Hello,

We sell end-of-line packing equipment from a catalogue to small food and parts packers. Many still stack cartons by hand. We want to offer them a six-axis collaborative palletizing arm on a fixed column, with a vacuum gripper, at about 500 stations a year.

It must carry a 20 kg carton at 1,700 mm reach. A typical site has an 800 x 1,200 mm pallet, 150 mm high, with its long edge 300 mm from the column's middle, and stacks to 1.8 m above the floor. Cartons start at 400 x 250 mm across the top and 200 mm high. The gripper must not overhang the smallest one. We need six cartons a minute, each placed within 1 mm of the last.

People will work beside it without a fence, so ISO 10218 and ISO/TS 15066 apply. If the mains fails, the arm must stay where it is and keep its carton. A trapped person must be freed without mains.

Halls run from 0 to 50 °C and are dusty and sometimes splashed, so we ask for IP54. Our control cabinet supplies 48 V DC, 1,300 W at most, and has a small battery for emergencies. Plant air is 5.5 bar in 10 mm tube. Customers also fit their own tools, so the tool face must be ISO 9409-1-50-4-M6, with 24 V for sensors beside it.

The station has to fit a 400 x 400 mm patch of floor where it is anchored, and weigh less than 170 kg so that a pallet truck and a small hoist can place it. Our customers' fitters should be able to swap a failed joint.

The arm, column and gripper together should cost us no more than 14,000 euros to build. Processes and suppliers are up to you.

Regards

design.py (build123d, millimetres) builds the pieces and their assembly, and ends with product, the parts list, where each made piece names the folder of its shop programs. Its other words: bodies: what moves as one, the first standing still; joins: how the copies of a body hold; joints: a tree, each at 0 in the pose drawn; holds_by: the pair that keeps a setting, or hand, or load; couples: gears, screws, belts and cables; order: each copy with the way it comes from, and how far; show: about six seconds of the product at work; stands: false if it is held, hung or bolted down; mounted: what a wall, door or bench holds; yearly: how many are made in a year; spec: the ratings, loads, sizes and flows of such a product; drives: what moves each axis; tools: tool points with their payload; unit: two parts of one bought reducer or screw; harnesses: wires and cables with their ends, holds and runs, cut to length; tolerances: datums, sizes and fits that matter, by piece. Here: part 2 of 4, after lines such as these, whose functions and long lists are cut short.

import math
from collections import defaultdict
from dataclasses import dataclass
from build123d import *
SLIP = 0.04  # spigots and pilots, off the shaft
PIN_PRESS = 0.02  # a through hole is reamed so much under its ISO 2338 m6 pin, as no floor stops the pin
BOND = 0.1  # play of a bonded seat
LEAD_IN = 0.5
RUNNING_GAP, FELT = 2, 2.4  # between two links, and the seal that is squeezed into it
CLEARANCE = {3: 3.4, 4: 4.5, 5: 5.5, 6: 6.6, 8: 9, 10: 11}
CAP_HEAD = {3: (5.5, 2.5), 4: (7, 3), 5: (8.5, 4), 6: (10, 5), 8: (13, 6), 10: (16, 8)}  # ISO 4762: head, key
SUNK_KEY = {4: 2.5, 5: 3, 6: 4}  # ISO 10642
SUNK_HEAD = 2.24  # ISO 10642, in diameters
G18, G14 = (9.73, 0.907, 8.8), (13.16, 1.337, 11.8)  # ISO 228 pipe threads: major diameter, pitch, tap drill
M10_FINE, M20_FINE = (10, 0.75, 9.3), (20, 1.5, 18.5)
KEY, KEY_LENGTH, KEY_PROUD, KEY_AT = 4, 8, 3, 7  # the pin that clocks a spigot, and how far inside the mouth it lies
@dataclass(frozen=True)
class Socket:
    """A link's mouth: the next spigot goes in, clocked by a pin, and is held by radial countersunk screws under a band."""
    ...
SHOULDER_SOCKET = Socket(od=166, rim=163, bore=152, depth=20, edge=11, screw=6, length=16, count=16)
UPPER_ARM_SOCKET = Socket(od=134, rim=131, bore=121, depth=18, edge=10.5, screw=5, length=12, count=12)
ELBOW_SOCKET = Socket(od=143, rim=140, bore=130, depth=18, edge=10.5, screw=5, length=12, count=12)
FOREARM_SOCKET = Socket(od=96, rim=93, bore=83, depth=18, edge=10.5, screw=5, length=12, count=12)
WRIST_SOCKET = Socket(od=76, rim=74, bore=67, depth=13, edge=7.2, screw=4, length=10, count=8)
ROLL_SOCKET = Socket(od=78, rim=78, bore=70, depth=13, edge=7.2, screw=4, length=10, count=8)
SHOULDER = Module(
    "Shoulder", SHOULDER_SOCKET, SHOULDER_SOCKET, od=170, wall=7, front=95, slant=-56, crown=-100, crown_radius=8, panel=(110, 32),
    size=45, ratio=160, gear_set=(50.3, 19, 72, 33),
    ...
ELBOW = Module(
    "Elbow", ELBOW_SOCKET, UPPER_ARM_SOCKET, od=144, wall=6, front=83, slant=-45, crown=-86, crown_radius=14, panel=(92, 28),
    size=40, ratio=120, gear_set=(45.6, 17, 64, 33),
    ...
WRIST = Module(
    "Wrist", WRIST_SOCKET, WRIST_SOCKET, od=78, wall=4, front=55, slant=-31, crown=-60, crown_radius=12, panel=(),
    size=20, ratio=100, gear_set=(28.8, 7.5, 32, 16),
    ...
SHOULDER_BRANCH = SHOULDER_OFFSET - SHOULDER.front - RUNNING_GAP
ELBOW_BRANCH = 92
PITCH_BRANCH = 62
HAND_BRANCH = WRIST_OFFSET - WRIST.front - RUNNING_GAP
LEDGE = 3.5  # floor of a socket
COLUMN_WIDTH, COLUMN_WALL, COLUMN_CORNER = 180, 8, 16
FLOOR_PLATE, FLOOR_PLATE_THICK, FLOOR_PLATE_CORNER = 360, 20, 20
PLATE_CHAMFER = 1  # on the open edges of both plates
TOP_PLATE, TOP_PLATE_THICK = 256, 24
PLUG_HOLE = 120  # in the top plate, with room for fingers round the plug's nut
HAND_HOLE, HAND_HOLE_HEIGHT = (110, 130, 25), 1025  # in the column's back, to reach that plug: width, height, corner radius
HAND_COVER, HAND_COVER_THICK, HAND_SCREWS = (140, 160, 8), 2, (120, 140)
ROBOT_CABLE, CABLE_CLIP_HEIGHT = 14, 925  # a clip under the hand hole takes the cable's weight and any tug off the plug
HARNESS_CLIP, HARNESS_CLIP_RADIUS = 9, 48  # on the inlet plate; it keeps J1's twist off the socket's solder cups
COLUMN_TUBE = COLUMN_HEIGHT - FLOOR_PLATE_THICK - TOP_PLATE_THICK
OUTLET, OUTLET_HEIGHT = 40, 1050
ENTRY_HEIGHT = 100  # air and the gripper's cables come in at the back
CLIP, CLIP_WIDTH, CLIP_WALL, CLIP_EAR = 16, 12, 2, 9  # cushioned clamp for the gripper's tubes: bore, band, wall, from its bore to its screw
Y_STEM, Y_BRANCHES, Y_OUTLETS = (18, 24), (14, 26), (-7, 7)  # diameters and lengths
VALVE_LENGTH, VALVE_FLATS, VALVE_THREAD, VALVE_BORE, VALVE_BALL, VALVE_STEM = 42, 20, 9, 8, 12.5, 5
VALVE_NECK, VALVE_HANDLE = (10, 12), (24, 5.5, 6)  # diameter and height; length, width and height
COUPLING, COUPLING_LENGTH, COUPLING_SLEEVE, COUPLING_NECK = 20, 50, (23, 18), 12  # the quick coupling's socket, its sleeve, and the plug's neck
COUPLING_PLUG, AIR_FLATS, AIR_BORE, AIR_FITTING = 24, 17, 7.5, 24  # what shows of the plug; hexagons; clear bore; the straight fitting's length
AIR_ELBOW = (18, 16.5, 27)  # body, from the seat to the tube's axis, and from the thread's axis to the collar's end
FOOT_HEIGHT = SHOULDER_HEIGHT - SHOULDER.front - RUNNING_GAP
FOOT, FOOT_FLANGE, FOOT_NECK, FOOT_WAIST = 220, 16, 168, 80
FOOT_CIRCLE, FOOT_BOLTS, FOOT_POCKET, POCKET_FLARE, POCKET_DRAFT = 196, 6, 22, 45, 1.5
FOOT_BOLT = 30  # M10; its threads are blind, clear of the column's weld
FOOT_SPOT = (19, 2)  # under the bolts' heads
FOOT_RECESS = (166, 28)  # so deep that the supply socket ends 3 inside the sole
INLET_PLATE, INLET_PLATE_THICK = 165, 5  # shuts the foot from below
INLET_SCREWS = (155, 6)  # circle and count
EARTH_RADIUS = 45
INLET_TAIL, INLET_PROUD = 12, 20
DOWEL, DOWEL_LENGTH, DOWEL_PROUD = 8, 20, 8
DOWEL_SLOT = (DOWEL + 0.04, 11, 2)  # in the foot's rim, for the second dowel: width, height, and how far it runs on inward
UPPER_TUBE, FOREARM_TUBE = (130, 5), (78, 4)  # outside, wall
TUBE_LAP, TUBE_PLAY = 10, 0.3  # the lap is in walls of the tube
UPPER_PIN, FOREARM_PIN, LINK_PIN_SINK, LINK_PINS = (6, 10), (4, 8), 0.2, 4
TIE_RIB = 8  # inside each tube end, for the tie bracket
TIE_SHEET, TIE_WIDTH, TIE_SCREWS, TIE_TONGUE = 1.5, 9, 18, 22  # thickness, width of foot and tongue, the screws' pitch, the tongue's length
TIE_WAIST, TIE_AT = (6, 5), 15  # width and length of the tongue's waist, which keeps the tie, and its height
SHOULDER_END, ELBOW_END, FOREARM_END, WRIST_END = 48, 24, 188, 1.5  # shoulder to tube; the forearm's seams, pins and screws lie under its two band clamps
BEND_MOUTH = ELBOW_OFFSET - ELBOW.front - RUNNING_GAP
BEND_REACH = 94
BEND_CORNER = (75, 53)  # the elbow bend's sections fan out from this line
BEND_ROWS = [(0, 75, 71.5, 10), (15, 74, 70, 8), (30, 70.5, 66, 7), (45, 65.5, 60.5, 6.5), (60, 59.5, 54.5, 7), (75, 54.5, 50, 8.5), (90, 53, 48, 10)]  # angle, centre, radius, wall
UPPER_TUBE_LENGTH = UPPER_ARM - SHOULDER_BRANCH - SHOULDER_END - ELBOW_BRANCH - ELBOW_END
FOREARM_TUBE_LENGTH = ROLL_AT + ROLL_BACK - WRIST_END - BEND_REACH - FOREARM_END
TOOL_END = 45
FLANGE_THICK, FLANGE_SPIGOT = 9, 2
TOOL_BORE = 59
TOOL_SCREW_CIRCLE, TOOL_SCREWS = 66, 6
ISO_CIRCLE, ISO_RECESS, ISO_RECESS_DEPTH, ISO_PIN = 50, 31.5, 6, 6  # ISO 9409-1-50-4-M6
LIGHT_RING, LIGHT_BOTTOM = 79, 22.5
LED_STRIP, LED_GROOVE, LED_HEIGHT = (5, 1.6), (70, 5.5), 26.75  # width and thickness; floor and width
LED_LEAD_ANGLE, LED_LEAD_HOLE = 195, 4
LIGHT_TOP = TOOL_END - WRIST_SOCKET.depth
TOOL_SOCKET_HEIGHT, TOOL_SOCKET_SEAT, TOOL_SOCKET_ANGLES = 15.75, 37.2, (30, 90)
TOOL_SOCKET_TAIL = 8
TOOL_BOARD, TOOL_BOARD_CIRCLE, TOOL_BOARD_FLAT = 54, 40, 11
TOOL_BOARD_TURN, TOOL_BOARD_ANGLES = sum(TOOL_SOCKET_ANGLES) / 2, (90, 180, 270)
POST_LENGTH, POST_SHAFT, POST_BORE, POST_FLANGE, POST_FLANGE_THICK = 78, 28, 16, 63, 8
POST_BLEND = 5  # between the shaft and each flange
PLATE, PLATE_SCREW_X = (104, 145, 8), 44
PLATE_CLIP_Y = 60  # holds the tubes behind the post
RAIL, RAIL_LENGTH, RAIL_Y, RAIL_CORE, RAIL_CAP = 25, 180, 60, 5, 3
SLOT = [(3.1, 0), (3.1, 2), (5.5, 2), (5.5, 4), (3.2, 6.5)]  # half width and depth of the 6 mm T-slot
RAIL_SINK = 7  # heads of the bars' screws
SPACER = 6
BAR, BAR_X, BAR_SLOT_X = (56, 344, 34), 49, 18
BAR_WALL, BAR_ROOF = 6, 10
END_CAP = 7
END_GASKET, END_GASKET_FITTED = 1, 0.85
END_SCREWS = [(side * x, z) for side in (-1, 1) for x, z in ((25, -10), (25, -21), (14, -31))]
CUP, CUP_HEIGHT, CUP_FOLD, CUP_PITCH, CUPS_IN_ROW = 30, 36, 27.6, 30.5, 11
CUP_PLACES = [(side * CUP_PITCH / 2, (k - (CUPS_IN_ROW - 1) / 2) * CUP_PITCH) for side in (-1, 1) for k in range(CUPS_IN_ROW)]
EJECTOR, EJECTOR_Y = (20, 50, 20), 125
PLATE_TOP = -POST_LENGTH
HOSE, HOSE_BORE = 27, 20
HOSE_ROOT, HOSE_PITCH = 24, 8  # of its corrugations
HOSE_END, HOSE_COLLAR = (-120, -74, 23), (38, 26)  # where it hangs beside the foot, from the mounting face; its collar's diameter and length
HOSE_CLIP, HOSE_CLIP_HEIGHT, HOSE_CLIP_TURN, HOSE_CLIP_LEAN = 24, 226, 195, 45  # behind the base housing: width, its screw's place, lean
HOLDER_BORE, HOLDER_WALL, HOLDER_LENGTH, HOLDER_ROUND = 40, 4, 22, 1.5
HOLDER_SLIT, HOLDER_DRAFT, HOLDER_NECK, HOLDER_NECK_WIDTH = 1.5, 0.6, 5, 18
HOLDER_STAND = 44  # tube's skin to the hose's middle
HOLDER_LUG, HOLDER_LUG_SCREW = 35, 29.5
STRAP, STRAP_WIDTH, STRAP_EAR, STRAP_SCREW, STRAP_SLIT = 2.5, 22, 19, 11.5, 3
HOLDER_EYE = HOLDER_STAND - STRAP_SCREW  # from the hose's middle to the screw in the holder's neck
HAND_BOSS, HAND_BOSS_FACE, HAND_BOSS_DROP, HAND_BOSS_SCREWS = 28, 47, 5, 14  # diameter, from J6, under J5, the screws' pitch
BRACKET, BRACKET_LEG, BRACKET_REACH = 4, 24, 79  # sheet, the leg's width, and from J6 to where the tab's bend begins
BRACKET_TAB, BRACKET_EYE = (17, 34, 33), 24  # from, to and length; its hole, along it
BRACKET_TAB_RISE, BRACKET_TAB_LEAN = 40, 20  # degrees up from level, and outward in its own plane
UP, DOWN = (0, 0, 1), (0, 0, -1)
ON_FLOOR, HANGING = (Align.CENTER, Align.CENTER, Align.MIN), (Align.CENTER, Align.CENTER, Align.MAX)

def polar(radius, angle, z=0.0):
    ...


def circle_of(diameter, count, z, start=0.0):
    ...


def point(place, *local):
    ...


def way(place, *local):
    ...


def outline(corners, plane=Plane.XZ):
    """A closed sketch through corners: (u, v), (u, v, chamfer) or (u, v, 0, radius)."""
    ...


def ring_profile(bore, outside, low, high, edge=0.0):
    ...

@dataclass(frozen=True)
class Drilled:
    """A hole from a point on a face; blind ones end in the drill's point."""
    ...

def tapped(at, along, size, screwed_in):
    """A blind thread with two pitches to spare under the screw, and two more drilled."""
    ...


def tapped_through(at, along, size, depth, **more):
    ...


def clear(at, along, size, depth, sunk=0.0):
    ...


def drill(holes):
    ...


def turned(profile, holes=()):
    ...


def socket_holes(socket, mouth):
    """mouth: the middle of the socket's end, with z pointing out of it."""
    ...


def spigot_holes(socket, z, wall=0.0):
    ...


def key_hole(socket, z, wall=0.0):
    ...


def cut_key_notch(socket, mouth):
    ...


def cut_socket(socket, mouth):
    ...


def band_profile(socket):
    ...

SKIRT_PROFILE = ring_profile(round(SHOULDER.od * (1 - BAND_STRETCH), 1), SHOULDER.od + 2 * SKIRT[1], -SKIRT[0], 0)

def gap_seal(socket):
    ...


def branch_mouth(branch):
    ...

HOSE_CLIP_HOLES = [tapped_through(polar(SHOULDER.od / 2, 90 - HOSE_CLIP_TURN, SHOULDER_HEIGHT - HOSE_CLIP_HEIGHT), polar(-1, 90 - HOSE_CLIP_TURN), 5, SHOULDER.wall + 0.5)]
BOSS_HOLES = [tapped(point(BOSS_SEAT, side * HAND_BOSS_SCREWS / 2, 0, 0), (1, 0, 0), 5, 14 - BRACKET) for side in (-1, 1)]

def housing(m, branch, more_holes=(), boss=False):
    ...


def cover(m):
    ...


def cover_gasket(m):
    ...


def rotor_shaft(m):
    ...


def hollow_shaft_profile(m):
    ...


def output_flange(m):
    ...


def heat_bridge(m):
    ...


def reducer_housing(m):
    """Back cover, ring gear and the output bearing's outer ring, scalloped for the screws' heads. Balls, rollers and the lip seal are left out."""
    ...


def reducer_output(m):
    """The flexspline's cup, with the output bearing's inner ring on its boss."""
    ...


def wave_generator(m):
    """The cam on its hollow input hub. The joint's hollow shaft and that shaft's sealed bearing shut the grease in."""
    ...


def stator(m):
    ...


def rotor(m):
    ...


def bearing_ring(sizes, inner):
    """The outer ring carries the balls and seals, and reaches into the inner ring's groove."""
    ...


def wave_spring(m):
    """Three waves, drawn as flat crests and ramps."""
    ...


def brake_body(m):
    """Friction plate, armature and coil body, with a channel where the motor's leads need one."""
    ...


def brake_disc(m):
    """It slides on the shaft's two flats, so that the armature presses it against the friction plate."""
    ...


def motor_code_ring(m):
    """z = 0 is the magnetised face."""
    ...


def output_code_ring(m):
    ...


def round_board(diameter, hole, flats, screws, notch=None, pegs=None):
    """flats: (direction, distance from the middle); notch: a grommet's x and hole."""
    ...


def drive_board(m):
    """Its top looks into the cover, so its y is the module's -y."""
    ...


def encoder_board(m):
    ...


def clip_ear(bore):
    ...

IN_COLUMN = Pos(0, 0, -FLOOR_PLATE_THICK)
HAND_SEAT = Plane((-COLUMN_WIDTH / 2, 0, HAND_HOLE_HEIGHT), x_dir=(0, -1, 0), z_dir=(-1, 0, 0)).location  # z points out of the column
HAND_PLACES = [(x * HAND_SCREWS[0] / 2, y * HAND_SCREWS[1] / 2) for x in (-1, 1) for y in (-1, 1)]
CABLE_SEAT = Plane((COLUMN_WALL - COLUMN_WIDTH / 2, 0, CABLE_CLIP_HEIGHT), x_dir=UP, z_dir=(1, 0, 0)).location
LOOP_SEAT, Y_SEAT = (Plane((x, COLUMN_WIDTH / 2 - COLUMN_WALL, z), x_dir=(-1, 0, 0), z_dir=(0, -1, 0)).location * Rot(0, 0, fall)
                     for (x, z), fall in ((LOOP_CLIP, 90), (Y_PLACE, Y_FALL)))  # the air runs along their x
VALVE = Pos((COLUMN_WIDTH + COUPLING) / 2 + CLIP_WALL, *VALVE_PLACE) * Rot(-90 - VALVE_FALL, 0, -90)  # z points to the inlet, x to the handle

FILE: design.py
COUPLING_SEAT = VALVE * Pos(0, 0, VALVE_THREAD - VALVE_LENGTH / 2) * Rot(180, 0, 0)
VALVE_CLIP_SEAT = Plane((COLUMN_WIDTH / 2, *point(COUPLING_SEAT, 0, 0, VALVE_THREAD + CLIP_WIDTH)[1:]), x_dir=way(VALVE, *UP), z_dir=(1, 0, 0)).location
INSIDE_CLIPS = {"Cable clip": (CABLE_SEAT, ROBOT_CABLE), "Tube clip": (LOOP_SEAT, CLIP), "Y clip": (Y_SEAT, Y_STEM[0])}
COLUMN_HOLES = [Drilled((side * COLUMN_WIDTH / 2, 0, z - FLOOR_PLATE_THICK), (-side, 0, 0), OUTLET, COLUMN_WALL, True)
                for side, z in ((1, OUTLET_HEIGHT), (-1, ENTRY_HEIGHT))] + [
    tapped_through(point(IN_COLUMN * VALVE_CLIP_SEAT * clip_ear(COUPLING), 0, 0, 0), (-1, 0, 0), 5, COLUMN_WALL)] + [
    tapped_through(point(IN_COLUMN * HAND_SEAT, *at, 0), (1, 0, 0), 5, COLUMN_WALL) for at in HAND_PLACES] + [
    clear(point(IN_COLUMN * seat * clip_ear(bore), 0, 0, -COLUMN_WALL), way(seat, *UP), 5, COLUMN_WALL) for seat, bore in INSIDE_CLIPS.values()]


def make_column_tube():
    with BuildPart() as tube:
        with BuildSketch():
            RectangleRounded(COLUMN_WIDTH, COLUMN_WIDTH, COLUMN_CORNER)
            RectangleRounded(COLUMN_WIDTH - 2 * COLUMN_WALL, COLUMN_WIDTH - 2 * COLUMN_WALL, COLUMN_CORNER - COLUMN_WALL, mode=Mode.SUBTRACT)
        extrude(amount=COLUMN_TUBE)
        with BuildSketch(Plane(IN_COLUMN * HAND_SEAT)):
            RectangleRounded(*HAND_HOLE)
        extrude(amount=-COLUMN_WALL, mode=Mode.SUBTRACT)
        drill(COLUMN_HOLES)
    return tube.part


def make_hand_hole_cover():
    with BuildPart() as plate:
        with BuildSketch():
            RectangleRounded(*HAND_COVER)
            with Locations(*HAND_PLACES):
                Circle(CLEARANCE[5] / 2, mode=Mode.SUBTRACT)
        extrude(amount=HAND_COVER_THICK)
    return plate.part


def bolt_places(z):
    return circle_of(FOOT_CIRCLE, FOOT_BOLTS, z, 180 / FOOT_BOLTS)


def dowel_places(z):
    return circle_of(FOOT_CIRCLE, 2, z)


TOP_PLATE_HOLES = [tapped(at, DOWN, 10, FOOT_BOLT - FOOT_FLANGE) for at in bolt_places(TOP_PLATE_THICK)] + [
    Drilled(at, DOWN, DOWEL, DOWEL_LENGTH - DOWEL_PROUD + 1, reamed=True) for at in dowel_places(TOP_PLATE_THICK)]


def make_top_plate():
    rim = [(TOP_PLATE / 2, z, PLATE_CHAMFER) for z in (0, TOP_PLATE_THICK)]
    return turned([(PLUG_HOLE / 2, 0), *rim, (PLUG_HOLE / 2, TOP_PLATE_THICK)], TOP_PLATE_HOLES)


FOOT_BORE, FOOT_LEDGE = SHOULDER_SOCKET.bore / 2 - LEDGE, FOOT_HEIGHT - SHOULDER_SOCKET.depth
FOOT_PROFILE = [(FOOT_RECESS[0] / 2, 0, LEAD_IN), (FOOT / 2, 0, 1), (FOOT / 2, FOOT_FLANGE - 2), (FOOT_NECK / 2 + 1, FOOT_WAIST, 0, 60), (FOOT_NECK / 2, FOOT_LEDGE),
                (SHOULDER_SOCKET.rim / 2, FOOT_LEDGE), (SHOULDER_SOCKET.rim / 2, FOOT_HEIGHT), (SHOULDER_SOCKET.bore / 2, FOOT_HEIGHT, LEAD_IN),
                (SHOULDER_SOCKET.bore / 2, FOOT_LEDGE), (FOOT_BORE, FOOT_LEDGE), (FOOT_BORE, FOOT_RECESS[1]), (FOOT_RECESS[0] / 2, FOOT_RECESS[1])]
FOOT_HOLES = [clear(at, UP, 10, FOOT_FLANGE + FOOT_SPOT[1]) for at in bolt_places(0)] + [
    Drilled(dowel_places(0)[1], UP, DOWEL + 0.03, DOWEL_PROUD + 2, reamed=True)] + [
    tapped(at, UP, 4, 7) for at in circle_of(*INLET_SCREWS, FOOT_RECESS[1])]
FOOT_RIM_HOLES = socket_holes(SHOULDER_SOCKET, Pos(0, 0, FOOT_HEIGHT))


def foot_pockets():
    """A flared scallop over each bolt, which runs out to a point on the foot's cone."""
    apex, (out, aside, _) = (FOOT_CIRCLE - FOOT_POCKET / math.sin(math.radians(POCKET_FLARE))) / 2, polar(2 * FOOT_POCKET, POCKET_FLARE)
    corners, floor = [(apex, 0, 0, FOOT_POCKET / 2), (apex + out, -aside), (apex + out, aside)], Plane.XY.offset(FOOT_FLANGE + FOOT_SPOT[1])
    with BuildPart() as pockets:
        for k in range(FOOT_BOLTS):
            extrude(outline(corners, floor.rotated((0, 0, (k + 0.5) * 360 / FOOT_BOLTS))), FOOT_WAIST - 6, dir=UP, taper=-POCKET_DRAFT)
    return pockets.part


def make_foot():
    pockets = foot_pockets()
    with BuildPart() as foot:
        revolve(outline(FOOT_PROFILE), Axis.Z)
        add(pockets, mode=Mode.SUBTRACT)
        with Locations(*bolt_places(FOOT_FLANGE)):
            Cylinder(FOOT_SPOT[0] / 2, FOOT_SPOT[1], align=ON_FLOOR, mode=Mode.SUBTRACT)
        with BuildSketch():
            SlotCenterPoint((FOOT / 2, 0), (FOOT_CIRCLE / 2 - DOWEL_SLOT[2], 0), DOWEL_SLOT[0])
        extrude(amount=DOWEL_SLOT[1], mode=Mode.SUBTRACT)
        cut_key_notch(SHOULDER_SOCKET, Pos(0, 0, FOOT_HEIGHT))
        drill(FOOT_HOLES + FOOT_RIM_HOLES)
    return foot.part


HARNESS_PLACE = Rot(0, 0, -90) * Pos(0, -HARNESS_CLIP_RADIUS, INLET_PLATE_THICK)  # of the clip on the inlet plate
INLET_HOLES = [clear(at, UP, 4, INLET_PLATE_THICK) for at in circle_of(*INLET_SCREWS, 0)] + [
    tapped_through((x, 0, 0), UP, size, INLET_PLATE_THICK) for x, size in ((0, M20_FINE), (EARTH_RADIUS, 4), ((HARNESS_PLACE * clip_ear(HARNESS_CLIP)).position.X, 4))]


def make_inlet_plate():
    with BuildPart() as plate:
        Cylinder(INLET_PLATE / 2, INLET_PLATE_THICK, align=ON_FLOOR)
        drill(INLET_HOLES)
    return plate.part


# ---------------------------------------------------------------- links

def lap(tube):
    return TUBE_LAP * tube[1]


def pin_holes(end, diameter, wall, z):
    return [Drilled(at, tuple(Vector(-at[0], -at[1]).normalized()), end.pin[0] - PIN_PRESS, wall + 0.5, True, reamed=True)
            for at in circle_of(diameter, LINK_PINS, z, 180 / LINK_PINS)]


def tube_holes(root, tip, length):
    return pin_holes(root, *root.tube, root.pin_at) + pin_holes(tip, *tip.tube, length - tip.pin_at)


def link_tube(root, tip, length):
    outside, wall = root.tube
    with BuildPart() as part:
        with BuildSketch():
            Circle(outside / 2)
            Circle(outside / 2 - wall, mode=Mode.SUBTRACT)
        extrude(amount=length)
        drill(tube_holes(root, tip, length))
    return part.part


@dataclass(frozen=True)
class TubeEnd:
    """Bonded and pinned into a link's tube; z = 0 is the shoulder that seats on the socket's rim."""
    socket: Socket
    tube: tuple
    length: float
    pin: tuple  # diameter and length
    pin_at: float  # from the tube's end
    flare: float  # where it has come down to the tube's diameter
    blend: float
    wall: float  # of the tapped spigot
    rib: float  # bore of the rib that carries the tie bracket
    rib_at: float = 20
    plug_wall: float = 7

    plug = property(lambda end: end.tube[0] - 2 * end.tube[1] - TUBE_PLAY)
    bore = property(lambda end: end.tube[0] - 2 * (end.tube[1] + end.plug_wall))
    tie_radius = property(lambda end: math.sqrt((end.rib + TIE_WIDTH) ** 2 - TIE_SCREWS ** 2) / 2)  # of the line between the bracket's screws

    @property
    def profile(self):
        spigot, tip, top, wide = self.socket.spigot / 2, 0.5 - self.socket.depth, self.length + lap(self.tube), self.socket.bore / 2 - self.wall
        flare = [(self.socket.od / 2, 3), (self.tube[0] / 2, self.flare, 0, self.blend)] if self.flare else []
        near, far = self.rib_at, self.rib_at + TIE_RIB
        return [(wide, tip, LEAD_IN), (spigot, tip, 1), (spigot, 0), (self.socket.od / 2, 0), *flare, (self.tube[0] / 2, self.length),
                (self.plug / 2, self.length), (self.plug / 2, top, 1), (self.bore / 2, top, LEAD_IN), (self.bore / 2, far, 0, 1),
                (self.rib / 2, far, 1), (self.rib / 2, near, LEAD_IN), (wide, near, 0, 1)]

    @property
    def holes(self):
        ties = [tapped_through((-self.tie_radius, side * TIE_SCREWS / 2, self.rib_at), UP, 4, TIE_RIB) for side in (-1, 1)]
        return [*spigot_holes(self.socket, -self.socket.edge, self.wall), key_hole(self.socket, -KEY_AT, self.wall),
                *pin_holes(self, self.plug, self.plug_wall, self.length + self.pin_at), *ties]


UPPER_ROOT = TubeEnd(SHOULDER_SOCKET, UPPER_TUBE, SHOULDER_END, UPPER_PIN, pin_at=25, flare=32, blend=36, wall=12, rib=84)
UPPER_TIP = TubeEnd(UPPER_ARM_SOCKET, UPPER_TUBE, ELBOW_END, UPPER_PIN, pin_at=25, flare=15, blend=40, wall=9, rib=82)
FOREARM_ROOT = TubeEnd(FOREARM_SOCKET, FOREARM_TUBE, FOREARM_END, FOREARM_PIN, pin_at=14, flare=80, blend=150, wall=9, rib=35, rib_at=101, plug_wall=4)
FOREARM_TIP = TubeEnd(ROLL_SOCKET, FOREARM_TUBE, WRIST_END, FOREARM_PIN, pin_at=6, flare=0, blend=0, wall=7, rib=35)
TIE_BEND = TIE_WIDTH / 2 + TIE_SHEET  # from the screws to where the tongue's bend begins
TIE_FACE = TIE_BEND + 2 * TIE_SHEET  # and to the face that the wires lie on


def tie_foot():
    with BuildSketch(mode=Mode.PRIVATE) as foot:
        SlotCenterToCenter(TIE_SCREWS, TIE_WIDTH, rotation=90)
        Rectangle(TIE_BEND, TIE_WIDTH, align=(Align.MIN, Align.CENTER))
        with GridLocations(0, TIE_SCREWS, 1, 2):
            Circle(CLEARANCE[4] / 2, mode=Mode.SUBTRACT)
    return foot.sketch


def make_tie_bracket():
    """Its foot lies on z = 0, and the wires run along z on its tongue."""
    t, inside = TIE_SHEET, TIE_FACE - TIE_SHEET
    side = [(TIE_BEND - 1, 0), (TIE_FACE, 0, 0, 2 * t), (TIE_FACE, TIE_TONGUE), (inside, TIE_TONGUE), (inside, t, 0, t), (TIE_BEND - 1, t)]
    with BuildPart() as bracket:
        extrude(tie_foot(), t)
        extrude(outline(side), TIE_WIDTH / 2, both=True)
        with BuildSketch(Plane.YZ.offset(inside)):
            with Locations((0, TIE_AT)):
                Rectangle(TIE_WIDTH, TIE_WAIST[1])
                Rectangle(*TIE_WAIST, mode=Mode.SUBTRACT)
        extrude(amount=t, mode=Mode.SUBTRACT)
    return bracket.part


BEND_MOUTHS = ((ELBOW_SOCKET, Pos(0, 0, BEND_MOUTH)), (FOREARM_SOCKET, branch_mouth(BEND_REACH)))


def bend_form(hollow, beyond=0.0):
    """The elbow bend's outside, or the room in it. z runs along J3 and x along the forearm."""
    sections = []
    for angle, centre, radius, wall in BEND_ROWS:
        cos, sin = math.cos(math.radians(angle)), math.sin(math.radians(angle))
        plane = Plane((BEND_CORNER[0] - centre * cos, 0, BEND_CORNER[1] - centre * sin), x_dir=(cos, 0, sin), z_dir=(sin, 0, -cos))
        sections.append(Face(Wire.make_circle(radius - wall * hollow, plane)))
    with BuildPart() as form:
        loft(sections)
        extrude(sections[0], BEND_MOUTH - BEND_CORNER[1] + beyond, dir=UP)
        extrude(sections[-1], BEND_REACH - BEND_CORNER[0] + beyond, dir=(1, 0, 0))
    return form.part


def make_elbow_bend():
    outside, room = bend_form(False), bend_form(True)
    with BuildPart() as bend:
        add(outside)
        add(room, mode=Mode.SUBTRACT)
        for socket, mouth in BEND_MOUTHS:
            cut_socket(socket, mouth)
    return bend.part


# ---------------------------------------------------------------- tool end

TOOL_PROFILE = [(TOOL_BORE / 2, FLANGE_THICK, LEAD_IN), (WRIST.od / 2, FLANGE_THICK, 0.3), (WRIST.od / 2, LIGHT_BOTTOM), (WRIST_SOCKET.rim / 2, LIGHT_BOTTOM),
                (WRIST_SOCKET.rim / 2, TOOL_END), (WRIST_SOCKET.bore / 2, TOOL_END, 0.3), (WRIST_SOCKET.bore / 2, LIGHT_TOP), (TOOL_BORE / 2, LIGHT_TOP)]
TOOL_SCREW_SINK = 4.5
TOOL_HOLES = (socket_holes(WRIST_SOCKET, Pos(0, 0, TOOL_END))
              + [tapped(at, UP, 4, 7.5) for at in circle_of(TOOL_SCREW_CIRCLE, TOOL_SCREWS, FLANGE_THICK)]
              + [Drilled(polar(LED_GROOVE[0] / 2, LED_LEAD_ANGLE, LED_HEIGHT), polar(-1, LED_LEAD_ANGLE), LED_LEAD_HOLE, 6.5, True)])
TOOL_PORTS = [tapped_through(polar(WRIST.od / 2, a, TOOL_SOCKET_HEIGHT), polar(-1, a), M10_FINE, 10.5, counterbore=(12, WRIST.od / 2 - TOOL_SOCKET_SEAT))
              for a in TOOL_SOCKET_ANGLES]


def make_tool_housing():
    floor, width = LED_GROOVE
    with BuildPart() as part:
        revolve(outline(TOOL_PROFILE), Axis.Z)
        revolve(outline(ring_profile(floor, WRIST.od, LED_HEIGHT - width / 2, LED_HEIGHT + width / 2)), Axis.Z, mode=Mode.SUBTRACT)
        cut_key_notch(WRIST_SOCKET, Pos(0, 0, TOOL_END))
        drill(TOOL_HOLES + TOOL_PORTS)
    return part.part


FLANGE_TOP = FLANGE_THICK + FLANGE_SPIGOT
PIN_PLACE = polar(ISO_CIRCLE / 2, 45)
FLANGE_PROFILE = [(0, ISO_RECESS_DEPTH), (ISO_RECESS / 2, ISO_RECESS_DEPTH), (ISO_RECESS / 2, 0, LEAD_IN), (WRIST.od / 2, 0, 1), (WRIST.od / 2, FLANGE_THICK, 0.3),
                  ((TOOL_BORE - SLIP) / 2, FLANGE_THICK), ((TOOL_BORE - SLIP) / 2, FLANGE_TOP, 0.3), (0, FLANGE_TOP)]
FLANGE_HOLES = ([tapped_through(at, UP, 6, FLANGE_TOP) for at in circle_of(ISO_CIRCLE, 4, 0)] + [Drilled(PIN_PLACE, UP, ISO_PIN, 7, reamed=True)]
                + [clear(at, UP, 4, FLANGE_THICK, TOOL_SCREW_SINK) for at in circle_of(TOOL_SCREW_CIRCLE, TOOL_SCREWS, 0)])
FLANGE_POST_HOLES = [tapped(polar(TOOL_BOARD_CIRCLE / 2, TOOL_BOARD_TURN + a, FLANGE_TOP), DOWN, 3, 6) for a in TOOL_BOARD_ANGLES]


def make_tool_flange():
    return turned(FLANGE_PROFILE, FLANGE_HOLES + FLANGE_POST_HOLES)


LIGHT_PROFILE = [((WRIST_SOCKET.rim + BOND) / 2 + 0.1, LIGHT_BOTTOM), (LIGHT_RING / 2, LIGHT_BOTTOM), (LIGHT_RING / 2 - 0.2, LIGHT_TOP),
                 ((WRIST_SOCKET.rim + BOND) / 2, LIGHT_TOP)]


def make_light_ring():
    return turned(LIGHT_PROFILE)


def make_tool_board():
    return round_board(TOOL_BOARD, 0, [(0, TOOL_BOARD_FLAT)], [polar(TOOL_BOARD_CIRCLE / 2, a) for a in TOOL_BOARD_ANGLES])


# ---------------------------------------------------------------- gripper

POST_PROFILE = [(POST_BORE / 2, PLATE_TOP, LEAD_IN), (POST_FLANGE / 2, PLATE_TOP, LEAD_IN), (POST_FLANGE / 2, PLATE_TOP + POST_FLANGE_THICK),
                (POST_SHAFT / 2, PLATE_TOP + POST_FLANGE_THICK, 0, POST_BLEND), (POST_SHAFT / 2, -POST_FLANGE_THICK, 0, POST_BLEND),
                (POST_FLANGE / 2, -POST_FLANGE_THICK), (POST_FLANGE / 2, 0, LEAD_IN),
                ((ISO_RECESS - SLIP) / 2, 0), ((ISO_RECESS - SLIP) / 2, 4, LEAD_IN), (POST_BORE / 2, 4, LEAD_IN)]
POST_TOP_HOLES = [clear(at, DOWN, 6, POST_FLANGE_THICK) for at in circle_of(ISO_CIRCLE, 4, 0)] + [
    Drilled(PIN_PLACE, DOWN, ISO_PIN, POST_FLANGE_THICK, True, reamed=True)]
POST_FOOT_HOLES = [tapped_through(at, UP, 6, POST_FLANGE_THICK) for at in circle_of(ISO_CIRCLE, 4, PLATE_TOP, 45)] + [
    Drilled(at, UP, 8, POST_FLANGE_THICK, True) for at in circle_of(ISO_CIRCLE, 4, PLATE_TOP)]  # the key goes through these


def make_gripper_post():
    return turned(POST_PROFILE, POST_TOP_HOLES + POST_FOOT_HOLES)


PLATE_SCREWS = [(x * PLATE_SCREW_X, y * RAIL_Y) for y in (-1, 1) for x in (-1, 1)]
PLATE_CLIP = Pos(0, PLATE_CLIP_Y, PLATE[2]) * Rot(0, 0, -90)
PLATE_HOLES = [clear(at, DOWN, 6, PLATE[2]) for at in circle_of(ISO_CIRCLE, 4, PLATE[2], 45)] + [
    clear((*at, PLATE[2]), DOWN, 5, PLATE[2]) for at in PLATE_SCREWS] + [tapped_through(point(PLATE_CLIP * clip_ear(CLIP), 0, 0, 0), DOWN, 5, PLATE[2])]


def make_cross_plate():
    with BuildPart() as plate:
        with BuildSketch():
            RectangleRounded(*PLATE[:2], 6)
            with GridLocations(2 * (BAR_X - BAR_SLOT_X), 2 * RAIL_Y, 2, 2):
                Circle(5, mode=Mode.SUBTRACT)  # the bars' inner screws go in through these
        extrude(amount=PLATE[2])
        drill(PLATE_HOLES)
    return plate.part


def t_slot(x, top):
    """Corners of a slot in a top edge that is walked toward -x."""
    return [(x + half, top - depth) for half, depth in SLOT] + [(x - half, top - depth) for half, depth in SLOT[::-1]]


RAIL_SIDE = [(RAIL / 2, RAIL / 2 - 1), (RAIL / 2 - 1, RAIL / 2), *t_slot(0, RAIL / 2)]
RAIL_SECTION = [(x * cos - y * sin, x * sin + y * cos) for cos, sin in ((1, 0), (0, 1), (-1, 0), (0, -1)) for x, y in RAIL_SIDE]
RAIL_SCREW_X = [bar * BAR_X + slot * BAR_SLOT_X for bar in (-1, 1) for slot in (-1, 1)]
RAIL_HOLES = [clear((x, 0, RAIL / 2), DOWN, 5, RAIL, RAIL_SINK) for x in RAIL_SCREW_X]
RAIL_END_HOLES = [tapped((end * RAIL_LENGTH / 2, 0, 0), (-end, 0, 0), 6, 12 - RAIL_CAP) for end in (-1, 1)]


def make_cross_rail():
    with BuildPart() as rail:
        with BuildSketch(Plane.YZ):
            Polygon(*RAIL_SECTION, align=None)
            Circle(RAIL_CORE / 2, mode=Mode.SUBTRACT)
        extrude(amount=RAIL_LENGTH / 2, both=True)
        drill(RAIL_HOLES + RAIL_END_HOLES)
    return rail.part


SPACER_HOLES = [clear((side * BAR_SLOT_X, 0, SPACER), DOWN, 5, SPACER) for side in (-1, 1)]


def make_bar_spacer():
    with BuildPart() as spacer:
        Box(BAR[0], RAIL, SPACER, align=ON_FLOOR)
        drill(SPACER_HOLES)
    return spacer.part


BAR_SECTION = [(BAR[0] / 2, -BAR[2]), (BAR[0] / 2, 0), *t_slot(BAR_SLOT_X, 0), *t_slot(-BAR_SLOT_X, 0), (-BAR[0] / 2, 0), (-BAR[0] / 2, -BAR[2])]
BAR_CHAMBER = [(x * (BAR[0] / 2 - BAR_WALL), z) for x, z in ((1, BAR_WALL - BAR[2]), (1, -BAR_ROOF), (-1, -BAR_ROOF), (-1, BAR_WALL - BAR[2]))]
CUP_HOLES = [tapped_through((*at, -BAR[2]), UP, G18, BAR_WALL) for at in CUP_PLACES]
BAR_HOLES = [tapped_through((0, EJECTOR_Y, 0), DOWN, G18, BAR_ROOF)] + [
    tapped((x, end * BAR[1] / 2, z), (0, -end, 0), 3, 8) for end in (-1, 1) for x, z in END_SCREWS]


def make_vacuum_bar():
    with BuildPart() as bar:
        with BuildSketch(Plane.XZ):
            Polygon(*BAR_SECTION, align=None)
            Polygon(*BAR_CHAMBER, align=None, mode=Mode.SUBTRACT)
        extrude(amount=BAR[1] / 2, both=True)
        drill(CUP_HOLES + BAR_HOLES)
    return bar.part


END_CAP_HOLES = [clear((*at, END_CAP), DOWN, 3, END_CAP) for at in END_SCREWS]


def make_bar_end_cap():
    with BuildPart() as cap:
        Box(BAR[0], BAR[2], END_CAP, align=(Align.CENTER, Align.MAX, Align.MIN))
        drill(END_CAP_HOLES)
    return cap.part

def make_bar_gasket():
    with BuildPart() as gasket:
        with BuildSketch():
            Rectangle(BAR[0], BAR[2], align=(Align.CENTER, Align.MAX))
            Polygon(*BAR_CHAMBER, align=None, mode=Mode.SUBTRACT)
            with Locations(*END_SCREWS):
                Circle(CLEARANCE[3] / 2, mode=Mode.SUBTRACT)
        extrude(amount=END_GASKET)
    return gasket.part


# ---------------------------------------------------------------- hose holders

HOLDER_JAWS = HOLDER_SLIT + 2 * HOLDER_WALL
HOLDER_HOLES = [clear((thick / 2, 0, z), (-1, 0, 0), 5, thick) for z, thick in ((-HOLDER_EYE, HOLDER_NECK), (HOLDER_LUG_SCREW, HOLDER_JAWS))]


def holder_body():
    """A slit ring with rounded mouths, on a neck; the hose runs along y, and all faces are drafted from y = 0."""
    inside, outside, half = HOLDER_BORE / 2, HOLDER_BORE / 2 + HOLDER_WALL, HOLDER_LENGTH / 2
    lean = half * math.tan(math.radians(HOLDER_DRAFT))
    mouths = [[(radius, y, 0, HOLDER_ROUND) for radius in (inside + lean, outside - lean)] for y in (-half, half)]
    with BuildPart() as body:
        revolve(outline([(inside, 0), *mouths[0], (outside, 0), *mouths[1][::-1]], Plane.ZY), Axis.Y)
        with BuildSketch(Plane.XZ):
            Rectangle(HOLDER_JAWS, HOLDER_LUG, align=(Align.CENTER, Align.MIN))
            Rectangle(HOLDER_NECK, HOLDER_STAND - 2 * STRAP, align=(Align.CENTER, Align.MAX))
            Circle((inside + outside) / 2, mode=Mode.SUBTRACT)
        extrude(amount=HOLDER_NECK_WIDTH / 2, both=True, taper=HOLDER_DRAFT)
        with BuildSketch(Plane.XZ):
            Rectangle(HOLDER_SLIT, HOLDER_STAND, align=(Align.CENTER, Align.MIN))
        extrude(amount=HOLDER_LENGTH, both=True, taper=-HOLDER_DRAFT, mode=Mode.SUBTRACT)
    return body.part


def make_hose_holder():
    body = holder_body()
    with BuildPart() as holder:
        add(body)
        drill(HOLDER_HOLES)
    return holder.part


def make_hose_bush():
    return turned(ring_profile(HOSE, HOLDER_BORE, -HOLDER_LENGTH / 2, HOLDER_LENGTH / 2, 1))


def make_hose_collar():
    """It clips into the hose's last grooves, and its rubber end grips the tubes."""
    outside, half = HOSE_COLLAR[0] / 2, HOSE_COLLAR[1] / 2
    return turned([(CLIP / 2, -half, 0, 2), (outside, -half, 1.5), (outside, half, 1.5), (HOSE / 2, half), (HOSE / 2, -half / 2), (CLIP / 2, -half / 2)])


HOSE_CLIP_SEAT = (Rot(0, 0, HOSE_CLIP_TURN) * Plane((SHOULDER.od / 2, 0, HOSE_CLIP_HEIGHT), x_dir=UP, z_dir=(1, 0, 0)).location
                  * Rot(0, 0, HOSE_CLIP_LEAN) * clip_ear(HOSE).inverse())  # from the mounting face; the hose rises along its x


def tail_line():
    """The middle of the hose's hanging end, from inside its collar to inside the clip."""
    clip, collar = HOSE_CLIP_SEAT * Pos(0, 0, HOSE / 2 + CLIP_WALL), Pos(*HOSE_END)
    low, high = point(collar, 0, 0, HOSE_COLLAR[1] / 2), point(clip, -HOSE_CLIP / 2, 0, 0)
    with BuildLine(mode=Mode.PRIVATE) as line:
        Line(point(collar, 0, 0, -HOSE_COLLAR[1] / 4), low)
        Spline(low, high, tangents=(UP, way(clip, 1, 0, 0)))
        Line(high, point(clip, -1, 0, 0))
    return line.wire()


def make_hose_tail():
    line = tail_line()
    count = round(line.length / HOSE_PITCH)
    with BuildPart() as tail:
        with BuildSketch(Plane(line @ 0, z_dir=UP)):
            Circle(HOSE_ROOT / 2)
            Circle(HOSE_BORE / 2, mode=Mode.SUBTRACT)
        sweep(path=line)
        with BuildSketch(*[Plane(line @ ((k + 0.5) / count), z_dir=line % ((k + 0.5) / count)) for k in range(count)]):
            Circle(HOSE / 2)
            Circle((HOSE_ROOT + HOSE_BORE) / 4, mode=Mode.SUBTRACT)
        extrude(amount=0.3 * HOSE_PITCH, both=True)
    return tail.part


def strap_lean(tube):
    """Degrees from the clamp's split at which the strap leaves the tube for its ear."""
    return math.degrees(math.asin((STRAP_SLIT / 2 + 2 * STRAP) / (tube[0] / 2 + 2 * STRAP)))


def strap_holes(tube):
    return [make((STRAP_SLIT / 2, 0, end * (tube[0] / 2 + STRAP_SCREW)), (1, 0, 0), 5, STRAP) for make, end in ((clear, 1), (tapped_through, -1))]


def clamp_strap(tube):
    """Half a band clamp, with a plain and a tapped ear; the tube runs along y."""
    radius, ear = tube[0] / 2, STRAP_SLIT / 2
    with BuildPart() as strap:
        with BuildSketch(Plane.XZ) as section:
            Circle(radius + STRAP)
            Rectangle(2 * (ear + STRAP), 2 * (radius + STRAP_EAR))
            Circle(radius, mode=Mode.SUBTRACT)
            with Locations((ear, 0)):
                Rectangle(2 * radius, 4 * radius, align=(Align.MAX, Align.CENTER), mode=Mode.SUBTRACT)
            for x, bend in ((ear + STRAP, STRAP), (ear, 2 * STRAP)):
                fillet([v for v in section.vertices() if abs(v.X - x) < 0.01 and abs(v.Y) < radius + STRAP], bend)
        extrude(amount=STRAP_WIDTH / 2, both=True)
        drill(strap_holes(tube))
    return strap.part


BRACKET_SCREWS = [WRIST.front + RUNNING_GAP + TOOL_END - hole.at[2] for hole in BOSS_HOLES]  # heights over the flange's face
BRACKET_TOP, BRACKET_HEEL = max(BRACKET_SCREWS) + 2 * BRACKET, HAND_BOSS_FACE + 2 * BRACKET
TAB_SEAT = Pos(0, BRACKET_REACH, BRACKET) * Rot(BRACKET_TAB_RISE, 0, 0) * Pos(0, 0, -BRACKET)  # on the tab's upper face, where its bend ends
TAB_SLANT = math.tan(math.radians(BRACKET_TAB_LEAN))
TAB_EYE = Pos(sum(BRACKET_TAB[:2]) / 2 + TAB_SLANT * BRACKET_EYE, BRACKET_EYE) * Rot(0, 0, -BRACKET_TAB_LEAN)
BRACKET_HOLES = [clear((0, HAND_BOSS_FACE, z), (0, 1, 0), 5, BRACKET) for z in BRACKET_SCREWS]


def bracket_tab(plane):
    start, end, length = BRACKET_TAB
    corners = [(start, 0), (end, 0), *[(x + TAB_SLANT * length, length, 0, BRACKET) for x in (end, start)]]
    with BuildSketch(plane, mode=Mode.PRIVATE) as tab:
        add(outline(corners, Plane.XY))
        with Locations(TAB_EYE):
            Circle(CLEARANCE[5] / 2, mode=Mode.SUBTRACT)
    return tab.sketch


def bracket_arm():
    """The flat part, between the leg's bend and the tab's."""
    t, (start, end, _), half, far = BRACKET, BRACKET_TAB, BRACKET_LEG / 2, BRACKET_REACH
    return outline([(-half, BRACKET_HEEL), (half, BRACKET_HEEL), (half, BRACKET_HEEL + t / 2), (end, BRACKET_HEEL + t / 2, 0, 2 * t), (end, far), (start, far),
                    (start, far - t / 2), (-half, far - t / 2, 0, 2 * t)], Plane.XY)


def make_hose_bracket():
    """A leg, a flat arm level with the flange's face, and an upturned tab. The origin is the middle of that face."""
    t, (start, end, _), half = BRACKET, BRACKET_TAB, BRACKET_LEG / 2
    with BuildPart() as bracket:
        extrude(bracket_arm(), t, dir=DOWN)
        for y, sides, angle in ((BRACKET_HEEL, (-half, half), -90), (BRACKET_REACH, (start, end), BRACKET_TAB_RISE)):
            edge = outline([(sides[0], 0), (sides[1], 0), (sides[1], -t), (sides[0], -t)], Plane.XZ.offset(-y))
            revolve(edge, Axis((0, y, t), (angle, 0, 0)), abs(angle))
        with Locations((0, HAND_BOSS_FACE, t)):
            Box(BRACKET_LEG, t, BRACKET_TOP - t, align=(Align.CENTER, Align.MIN, Align.MIN))
        extrude(bracket_tab(Plane(TAB_SEAT)), t, dir=way(TAB_SEAT, *DOWN))
        drill(BRACKET_HOLES)
    return bracket.part


# ---------------------------------------------------------------- standard parts

def key_socket(across, top, depth):
    extrude(Face(Wire.make_polygon(circle_of(2 * across / math.sqrt(3), 6, top))), depth, dir=DOWN, mode=Mode.SUBTRACT)


def cap_screw(size, length):
    head, key = CAP_HEAD[size]
    with BuildPart() as screw:
        revolve(outline([(0, -length), (size / 2, -length, size / 10), (size / 2, 0), (head / 2, 0), (head / 2, size, size / 10), (0, size)]), Axis.Z)
        key_socket(key, size, 0.55 * size)
    return screw.part


def sunk_screw(size, length):
    head = SUNK_HEAD * size
    with BuildPart() as screw:
        revolve(outline([(0, -length), (size / 2, -length, size / 10), (size / 2, (size - head) / 2), (head / 2, 0), (0, 0)]), Axis.Z)
        key_socket(SUNK_KEY[size], 0, 0.44 * size)
    return screw.part


def button_screw(length, size=3):
    """ISO 7380."""
    head = [(0.95 * size, 0), (0.95 * size, 0.1 * size), (0.8 * size, 0.35 * size), (0.45 * size, 0.55 * size), (0, 0.55 * size)]
    with BuildPart() as screw:
        revolve(outline([(0, -length), (size / 2, -length, size / 10), (size / 2, 0), *head]), Axis.Z)
        key_socket(2 * size / 3, 0.55 * size, 0.36 * size)
    return screw.part


def standoff_thread(length):
    return min(length - 1.5, 6)


def standoff(length):
    with BuildPart() as post:
        with BuildSketch():
            RegularPolygon(5.5 / 2, 6, major_radius=False, rotation=30)
        extrude(amount=length)
        Cylinder(1.5, 6, align=HANGING)
        with Locations((0, 0, length)):
            Cylinder(1.5, standoff_thread(length) + 0.5, align=HANGING, mode=Mode.SUBTRACT)
    return post.part


def make_clamp_nut():
    with BuildPart() as nut:
        with BuildSketch():
            RegularPolygon(4, 6, major_radius=False)
        extrude(amount=4.7)
        Cylinder(3.6, 6.2, align=ON_FLOOR)
        Hole(2.5)
    return nut.part


def dowel(diameter, length):
    return turned([(0, 0), (diameter / 2, 0, 0.6), (diameter / 2, length, 0.6), (0, length)])


def make_slot_nut():
    """z = 0 bears under the slot's lips; the slot runs along y."""
    with BuildPart() as nut:
        extrude(outline([(5.2, 0), (-5.2, 0), (-5.2, -1.8), (-3.2, -4), (3.2, -4), (5.2, -1.8)]), 6, both=True)
        Hole(2.5)
    return nut.part


def make_rail_cap():
    with BuildPart() as cap:
        with BuildSketch():
            RectangleRounded(RAIL, RAIL, 2)
        extrude(amount=RAIL_CAP)
        Hole(CLEARANCE[6] / 2)
    return cap.part


def make_cup_nipple():
    with BuildPart() as nipple:
        with BuildSketch():
            RegularPolygon(7, 6, major_radius=False)
        extrude(amount=-5)
        Cylinder(G18[0] / 2, 7.5, align=ON_FLOOR)
        Cylinder(4, 11, align=HANGING)
        Hole(0.5)  # the restrictor, which limits the leak of a cup that finds no carton
    return nipple.part


def make_suction_cup():
    top, neck, wall, fold = -5, 6, 2, (CUP_HEIGHT - 6) / 2.6
    outside = [(neck, top), (neck, top - 6)]
    for z in (top - 6, top - 6 - fold):
        outside += [(CUP_FOLD / 2, z - 0.45 * fold), (CUP_FOLD / 2, z - 0.55 * fold), (neck + 3.6, z - fold)]
    outside += [(CUP / 2, top - CUP_HEIGHT)]
    return turned(outside + [(r - wall, z) for r, z in outside[::-1]])


EJECTOR_INLET, EJECTOR_LEAD = (0, -14, EJECTOR[2] + 6), (0, 12, EJECTOR[2])


def make_ejector():
    with BuildPart() as ejector:
        Box(*EJECTOR, align=ON_FLOOR)
        fillet(ejector.edges().filter_by(Axis.Z), 3)
        Cylinder(G18[0] / 2, 7.5, align=HANGING)
        with Locations(EJECTOR_INLET):
            Cylinder(7, 6, align=HANGING)  # push-in port
        with Locations(Plane((0, EJECTOR[1] / 2, EJECTOR[2] / 2), z_dir=(0, 1, 0))):
            Cylinder(8, 18, align=ON_FLOOR)  # silencer
        drill([Drilled(EJECTOR_INLET, DOWN, 5, 16), Drilled((0, 0, -7.5), UP, 5, 17)])
        drill([Drilled((0, EJECTOR[1] / 2 + 18, EJECTOR[2] / 2), (0, -1, 0), 6, 60)])
    return ejector.part


def hexagon(across, low, high):
    extrude(Face(Wire.make_polygon(circle_of(2 * across / math.sqrt(3), 6, low))), high - low, dir=UP)


def make_air_fitting():
    with BuildPart() as fitting:
        hexagon(AIR_FLATS, 0, 5.5)
        Cylinder(8.4, AIR_FITTING - 3, align=ON_FLOOR)
        Cylinder(7, AIR_FITTING, align=ON_FLOOR)
        Cylinder(G14[0] / 2, 7, align=HANGING)
        Hole(AIR_BORE / 2)
    return fitting.part


ELBOW_BRANCH_SEAT = Pos(0, 0, AIR_ELBOW[1]) * Rot(0, 90, 0)


def make_air_elbow():
    body, height, reach = AIR_ELBOW
    with BuildPart() as elbow:
        revolve(outline([(0, -7), (G14[0] / 2, -7), (G14[0] / 2, 5.5), (body / 2, 5.5), (body / 2, height + body / 2 + 1, 1), (0, height + body / 2 + 1)]), Axis.Z)
        hexagon(AIR_FLATS, 0, 5.5)
        with Locations(ELBOW_BRANCH_SEAT):
            Cylinder(8.4, reach - 3, align=ON_FLOOR)
            Cylinder(7, reach, align=ON_FLOOR)
            Cylinder(3.5, reach, align=ON_FLOOR, mode=Mode.SUBTRACT)
        drill([Drilled((0, 0, -7), UP, AIR_BORE, height + 11)])
    return elbow.part


def make_air_valve_body():
    """The air runs along z, from the female end at the top to the male one."""
    half, shoulder = VALVE_LENGTH / 2, VALVE_THREAD - VALVE_LENGTH / 2
    with BuildPart() as body:
        revolve(outline([(0, -half), (G14[0] / 2, -half, 0.8), (G14[0] / 2, shoulder), (VALVE_FLATS / 2 - 0.5, shoulder), (VALVE_FLATS / 2 - 0.5, half), (0, half)]), Axis.Z)
        hexagon(VALVE_FLATS, shoulder, shoulder + 5)
        hexagon(VALVE_FLATS, half - VALVE_THREAD - 2, half)
        with Locations(Rot(0, 90, 0)):
            Cylinder(VALVE_NECK[0] / 2, VALVE_NECK[1], align=ON_FLOOR)
            Sphere(VALVE_BALL / 2 + 0.02, mode=Mode.SUBTRACT)
            Cylinder(VALVE_STEM / 2 + 0.02, VALVE_NECK[1], align=ON_FLOOR, mode=Mode.SUBTRACT)
        drill([Drilled((0, 0, half), DOWN, VALVE_BORE, VALVE_LENGTH, True, counterbore=(G14[0], VALVE_THREAD))])
    return body.part


def make_air_valve_handle():
    """Ball, stem and T handle, open."""
    with BuildPart() as handle:
        with Locations(Rot(0, 90, 0)):
            Sphere(VALVE_BALL / 2)
            Cylinder(VALVE_STEM / 2, VALVE_NECK[1] + 1, align=ON_FLOOR)
        with BuildSketch(Plane.YZ.offset(VALVE_NECK[1] + 0.3)):
            Circle(VALVE_NECK[0] / 2)
            SlotOverall(*VALVE_HANDLE[:2], rotation=90)
        extrude(amount=VALVE_HANDLE[2])
        Cylinder(VALVE_BORE / 2, VALVE_LENGTH, mode=Mode.SUBTRACT)
    return handle.part


def make_quick_coupling():
    """Socket, sleeve and plug, coupled."""
    (sleeve, long), neck, body, mouth, top = COUPLING_SLEEVE, COUPLING_NECK / 2, COUPLING / 2, COUPLING_LENGTH, COUPLING_LENGTH + COUPLING_PLUG
    with BuildPart() as coupling:
        revolve(outline([(0, VALVE_THREAD), (body, VALVE_THREAD, 1), (body, mouth - long), (sleeve / 2, mouth - long, 1), (sleeve / 2, mouth, 1),
                         (neck, mouth), (neck, mouth + 3), (neck + 2, mouth + 5), (neck + 2, top), (0, top)]), Axis.Z)
        hexagon(AIR_FLATS, 0, VALVE_THREAD)
        hexagon(AIR_FLATS, top - COUPLING_PLUG / 2, top)
        drill([Drilled((0, 0, z), along, AIR_BORE, top, True, counterbore=(G14[0], VALVE_THREAD + 1)) for z, along in ((0, UP), (top, DOWN))])
    return coupling.part


def panel_socket(thread, tail, flange, barrel, proud, pins):
    """Seats on z = 0, with its contacts in a recess."""
    with BuildPart() as socket:
        revolve(outline([(0, -tail), (thread / 2, -tail, 0.5), (thread / 2, 0), (flange / 2, 0), (flange / 2, 2.5), (barrel / 2, 2.5), (barrel / 2, proud, 0.3),
                         (barrel / 2 - 1, proud), (barrel / 2 - 1, proud / 3), (barrel / 4 + 0.5, proud / 3), (barrel / 4 + 0.5, proud - 1), (0, proud - 1)]), Axis.Z)
        drill([Drilled(at, DOWN, barrel / 10, proud / 2) for at in circle_of(0.35 * barrel, pins, proud - 1, 45)])
    return socket.part


def make_led_strip():
    width, thick = LED_STRIP
    with BuildPart() as strip:
        revolve(outline(ring_profile(LED_GROOVE[0], LED_GROOVE[0] + 2 * thick, -width / 2, width / 2)), Axis.Z, 355)
    return strip.part


def p_clip(bore, screw, width=CLIP_WIDTH):
    """What it holds runs along x."""
    with BuildPart() as clip:
        with BuildSketch(Plane.YZ):
            Rectangle(bore / 2 + CLIP_EAR + 6, CLIP_WALL, align=(Align.MAX, Align.MIN))
            with Locations((0, bore / 2 + CLIP_WALL)):
                Circle(bore / 2 + CLIP_WALL)
                Circle(bore / 2, mode=Mode.SUBTRACT)
        extrude(amount=width / 2, both=True)
        drill([clear(tuple(clip_ear(bore).position), UP, screw, CLIP_WALL)])
    return clip.part


Y_ENDS = -Y_STEM[1] / 2, Y_STEM[1] / 2 + Y_BRANCHES[1]


def make_y_connector():
    """z = 0 is the middle of its stem."""
    (inlet, outlet), pitch = Y_ENDS, Y_OUTLETS[1] - Y_OUTLETS[0]
    with BuildPart() as part:
        Cylinder(Y_STEM[0] / 2, Y_STEM[1])
        with BuildSketch(Plane.XY.offset(outlet)):
            SlotCenterToCenter(pitch, Y_BRANCHES[0])
        extrude(amount=-Y_BRANCHES[1])
        with BuildSketch(Plane.XY.offset(2 - inlet)):
            SlotCenterToCenter(pitch, 7)
        extrude(amount=6, mode=Mode.SUBTRACT)
        drill([Drilled((0, 0, inlet), UP, AIR_BORE, Y_STEM[1] + 3, True)] + [Drilled((x, 0, outlet), DOWN, 5.5, Y_BRANCHES[1] - 7, True) for x in Y_OUTLETS])
    return part.part


def make_grommet():
    return turned([(16, 2, 0, 1.5), (OUTLET / 2 + 3, 2, 0, 1.5), (OUTLET / 2 + 3, 0), (OUTLET / 2, 0), (OUTLET / 2, -COLUMN_WALL), (OUTLET / 2 + 2, -COLUMN_WALL),
                   (OUTLET / 2, -COLUMN_WALL - 2), (16, -COLUMN_WALL - 2, 0, 1.5)])


# ---------------------------------------------------------------- pieces that come in several sizes

def make_base_housing():
    return housing(SHOULDER, SHOULDER_BRANCH, HOSE_CLIP_HOLES)


def make_shoulder_housing():
    return housing(SHOULDER, SHOULDER_BRANCH)


def make_elbow_housing():
    return housing(ELBOW, ELBOW_BRANCH)


def make_pitch_housing():
    return housing(WRIST, PITCH_BRANCH)


def make_hand_housing():
    return housing(WRIST, HAND_BRANCH, BOSS_HOLES, boss=True)


def make_shoulder_cover():
    return cover(SHOULDER)


def make_shoulder_cover_gasket():
    return cover_gasket(SHOULDER)


def make_shoulder_gap_seal():
    return gap_seal(SHOULDER_SOCKET)


def make_shoulder_band():
    return turned(band_profile(SHOULDER_SOCKET))


def make_base_skirt():
    return turned(SKIRT_PROFILE)


def make_shoulder_rotor_shaft():
    return rotor_shaft(SHOULDER)


def make_shoulder_output_flange():
    return output_flange(SHOULDER)


def make_shoulder_hollow_shaft():
    return turned(hollow_shaft_profile(SHOULDER))


def make_shoulder_heat_bridge():
    return heat_bridge(SHOULDER)


def make_shoulder_drive_board():
    return drive_board(SHOULDER)


def make_shoulder_reducer_housing():
    return reducer_housing(SHOULDER)


def make_shoulder_reducer_output():
    return reducer_output(SHOULDER)


def make_shoulder_wave_generator():
    return wave_generator(SHOULDER)


def make_shoulder_motor_stator():
    return stator(SHOULDER)


def make_shoulder_motor_rotor():
    return rotor(SHOULDER)


def make_shoulder_brake_body():
    return brake_body(SHOULDER)


def make_shoulder_brake_disc():
    return brake_disc(SHOULDER)


def make_elbow_cover():
    return cover(ELBOW)


def make_elbow_cover_gasket():
    return cover_gasket(ELBOW)


def make_elbow_gap_seal():
    return gap_seal(ELBOW_SOCKET)


def make_elbow_band():
    return turned(band_profile(ELBOW_SOCKET))


def make_elbow_rotor_shaft():
    return rotor_shaft(ELBOW)


def make_elbow_output_flange():
    return output_flange(ELBOW)


def make_elbow_hollow_shaft():
    return turned(hollow_shaft_profile(ELBOW))


def make_elbow_heat_bridge():
    return heat_bridge(ELBOW)


def make_elbow_drive_board():
    return drive_board(ELBOW)


def make_elbow_reducer_housing():
    return reducer_housing(ELBOW)


def make_elbow_reducer_output():
    return reducer_output(ELBOW)


def make_elbow_wave_generator():
    return wave_generator(ELBOW)


def make_elbow_motor_stator():
    return stator(ELBOW)


def make_elbow_motor_rotor():
    return rotor(ELBOW)


def make_elbow_brake_body():
    return brake_body(ELBOW)


def make_elbow_brake_disc():
    return brake_disc(ELBOW)


def make_wrist_cover():
    return cover(WRIST)


def make_wrist_cover_gasket():
    return cover_gasket(WRIST)


def make_wrist_gap_seal():
    return gap_seal(WRIST_SOCKET)


def make_wrist_band():
    return turned(band_profile(WRIST_SOCKET))


def make_wrist_rotor_shaft():
    return rotor_shaft(WRIST)


def make_wrist_output_flange():
    return output_flange(WRIST)


def make_wrist_hollow_shaft():
    return turned(hollow_shaft_profile(WRIST))


def make_wrist_drive_board():
    return drive_board(WRIST)


def make_wrist_reducer_housing():
    return reducer_housing(WRIST)


def make_wrist_reducer_output():
    return reducer_output(WRIST)


def make_wrist_wave_generator():
    return wave_generator(WRIST)


def make_wrist_motor_stator():
    return stator(WRIST)


def make_wrist_motor_rotor():
    return rotor(WRIST)


def make_wrist_brake_body():
    return brake_body(WRIST)


def make_wrist_brake_disc():
    return brake_disc(WRIST)


def make_arm_encoder_board():
    return encoder_board(SHOULDER)


def make_arm_bearing_inner_ring():
    return bearing_ring(SHOULDER.bearing, inner=True)


def make_arm_bearing_outer_ring():
    return bearing_ring(SHOULDER.bearing, inner=False)


def make_arm_tube_bearing_inner_ring():
    return bearing_ring(SHOULDER.tube_bearing, inner=True)


def make_arm_tube_bearing_outer_ring():
    return bearing_ring(SHOULDER.tube_bearing, inner=False)


def make_arm_wave_spring():
    return wave_spring(SHOULDER)


def make_arm_motor_encoder_ring():
    return motor_code_ring(SHOULDER)


def make_arm_output_encoder_ring():
    return output_code_ring(SHOULDER)


def make_arm_cover_standoff():
    return standoff(SHOULDER.cover_post)


def make_wrist_encoder_board():
    return encoder_board(WRIST)


def make_wrist_bearing_inner_ring():
    return bearing_ring(WRIST.bearing, inner=True)


def make_wrist_bearing_outer_ring():
    return bearing_ring(WRIST.bearing, inner=False)


def make_wrist_tube_bearing_inner_ring():
    return bearing_ring(WRIST.tube_bearing, inner=True)


def make_wrist_tube_bearing_outer_ring():
    return bearing_ring(WRIST.tube_bearing, inner=False)


def make_wrist_wave_spring():
    return wave_spring(WRIST)


def make_wrist_motor_encoder_ring():
    return motor_code_ring(WRIST)


def make_wrist_output_encoder_ring():
    return output_code_ring(WRIST)


def make_wrist_cover_standoff():
    return standoff(WRIST.cover_post)


def make_upper_arm_band():
    return turned(band_profile(UPPER_ARM_SOCKET))


def make_forearm_band():
    return turned(band_profile(FOREARM_SOCKET))


def make_upper_arm_tube():
    return link_tube(UPPER_ROOT, UPPER_TIP, UPPER_TUBE_LENGTH)


def make_forearm_tube():
    return link_tube(FOREARM_ROOT, FOREARM_TIP, FOREARM_TUBE_LENGTH)


def make_upper_arm_root():
    return turned(UPPER_ROOT.profile, UPPER_ROOT.holes)


def make_upper_arm_tip():
    return turned(UPPER_TIP.profile, UPPER_TIP.holes)


def make_forearm_root():
    return turned(FOREARM_ROOT.profile, FOREARM_ROOT.holes)


def make_forearm_tip():
    return turned(FOREARM_TIP.profile, FOREARM_TIP.holes)


def make_upper_arm_clamp_strap():
    return clamp_strap(UPPER_TUBE)


def make_forearm_clamp_strap():
    return clamp_strap(FOREARM_TUBE)


def make_supply_socket():
    return panel_socket(M20_FINE[0], tail=INLET_TAIL, flange=27, barrel=23, proud=INLET_PROUD, pins=8)


def make_tool_socket():
    return panel_socket(M10_FINE[0], tail=TOOL_SOCKET_TAIL, flange=11.6, barrel=10, proud=6, pins=4)


# ---------------------------------------------------------------- where the links and joints lie

def frame(origin, x, z):
    return Plane(origin, x_dir=x, z_dir=z).location


ALONG_Y, AGAINST_Y, FLIP = (0, 1, 0), (0, -1, 0), Rot(180, 0, 0)
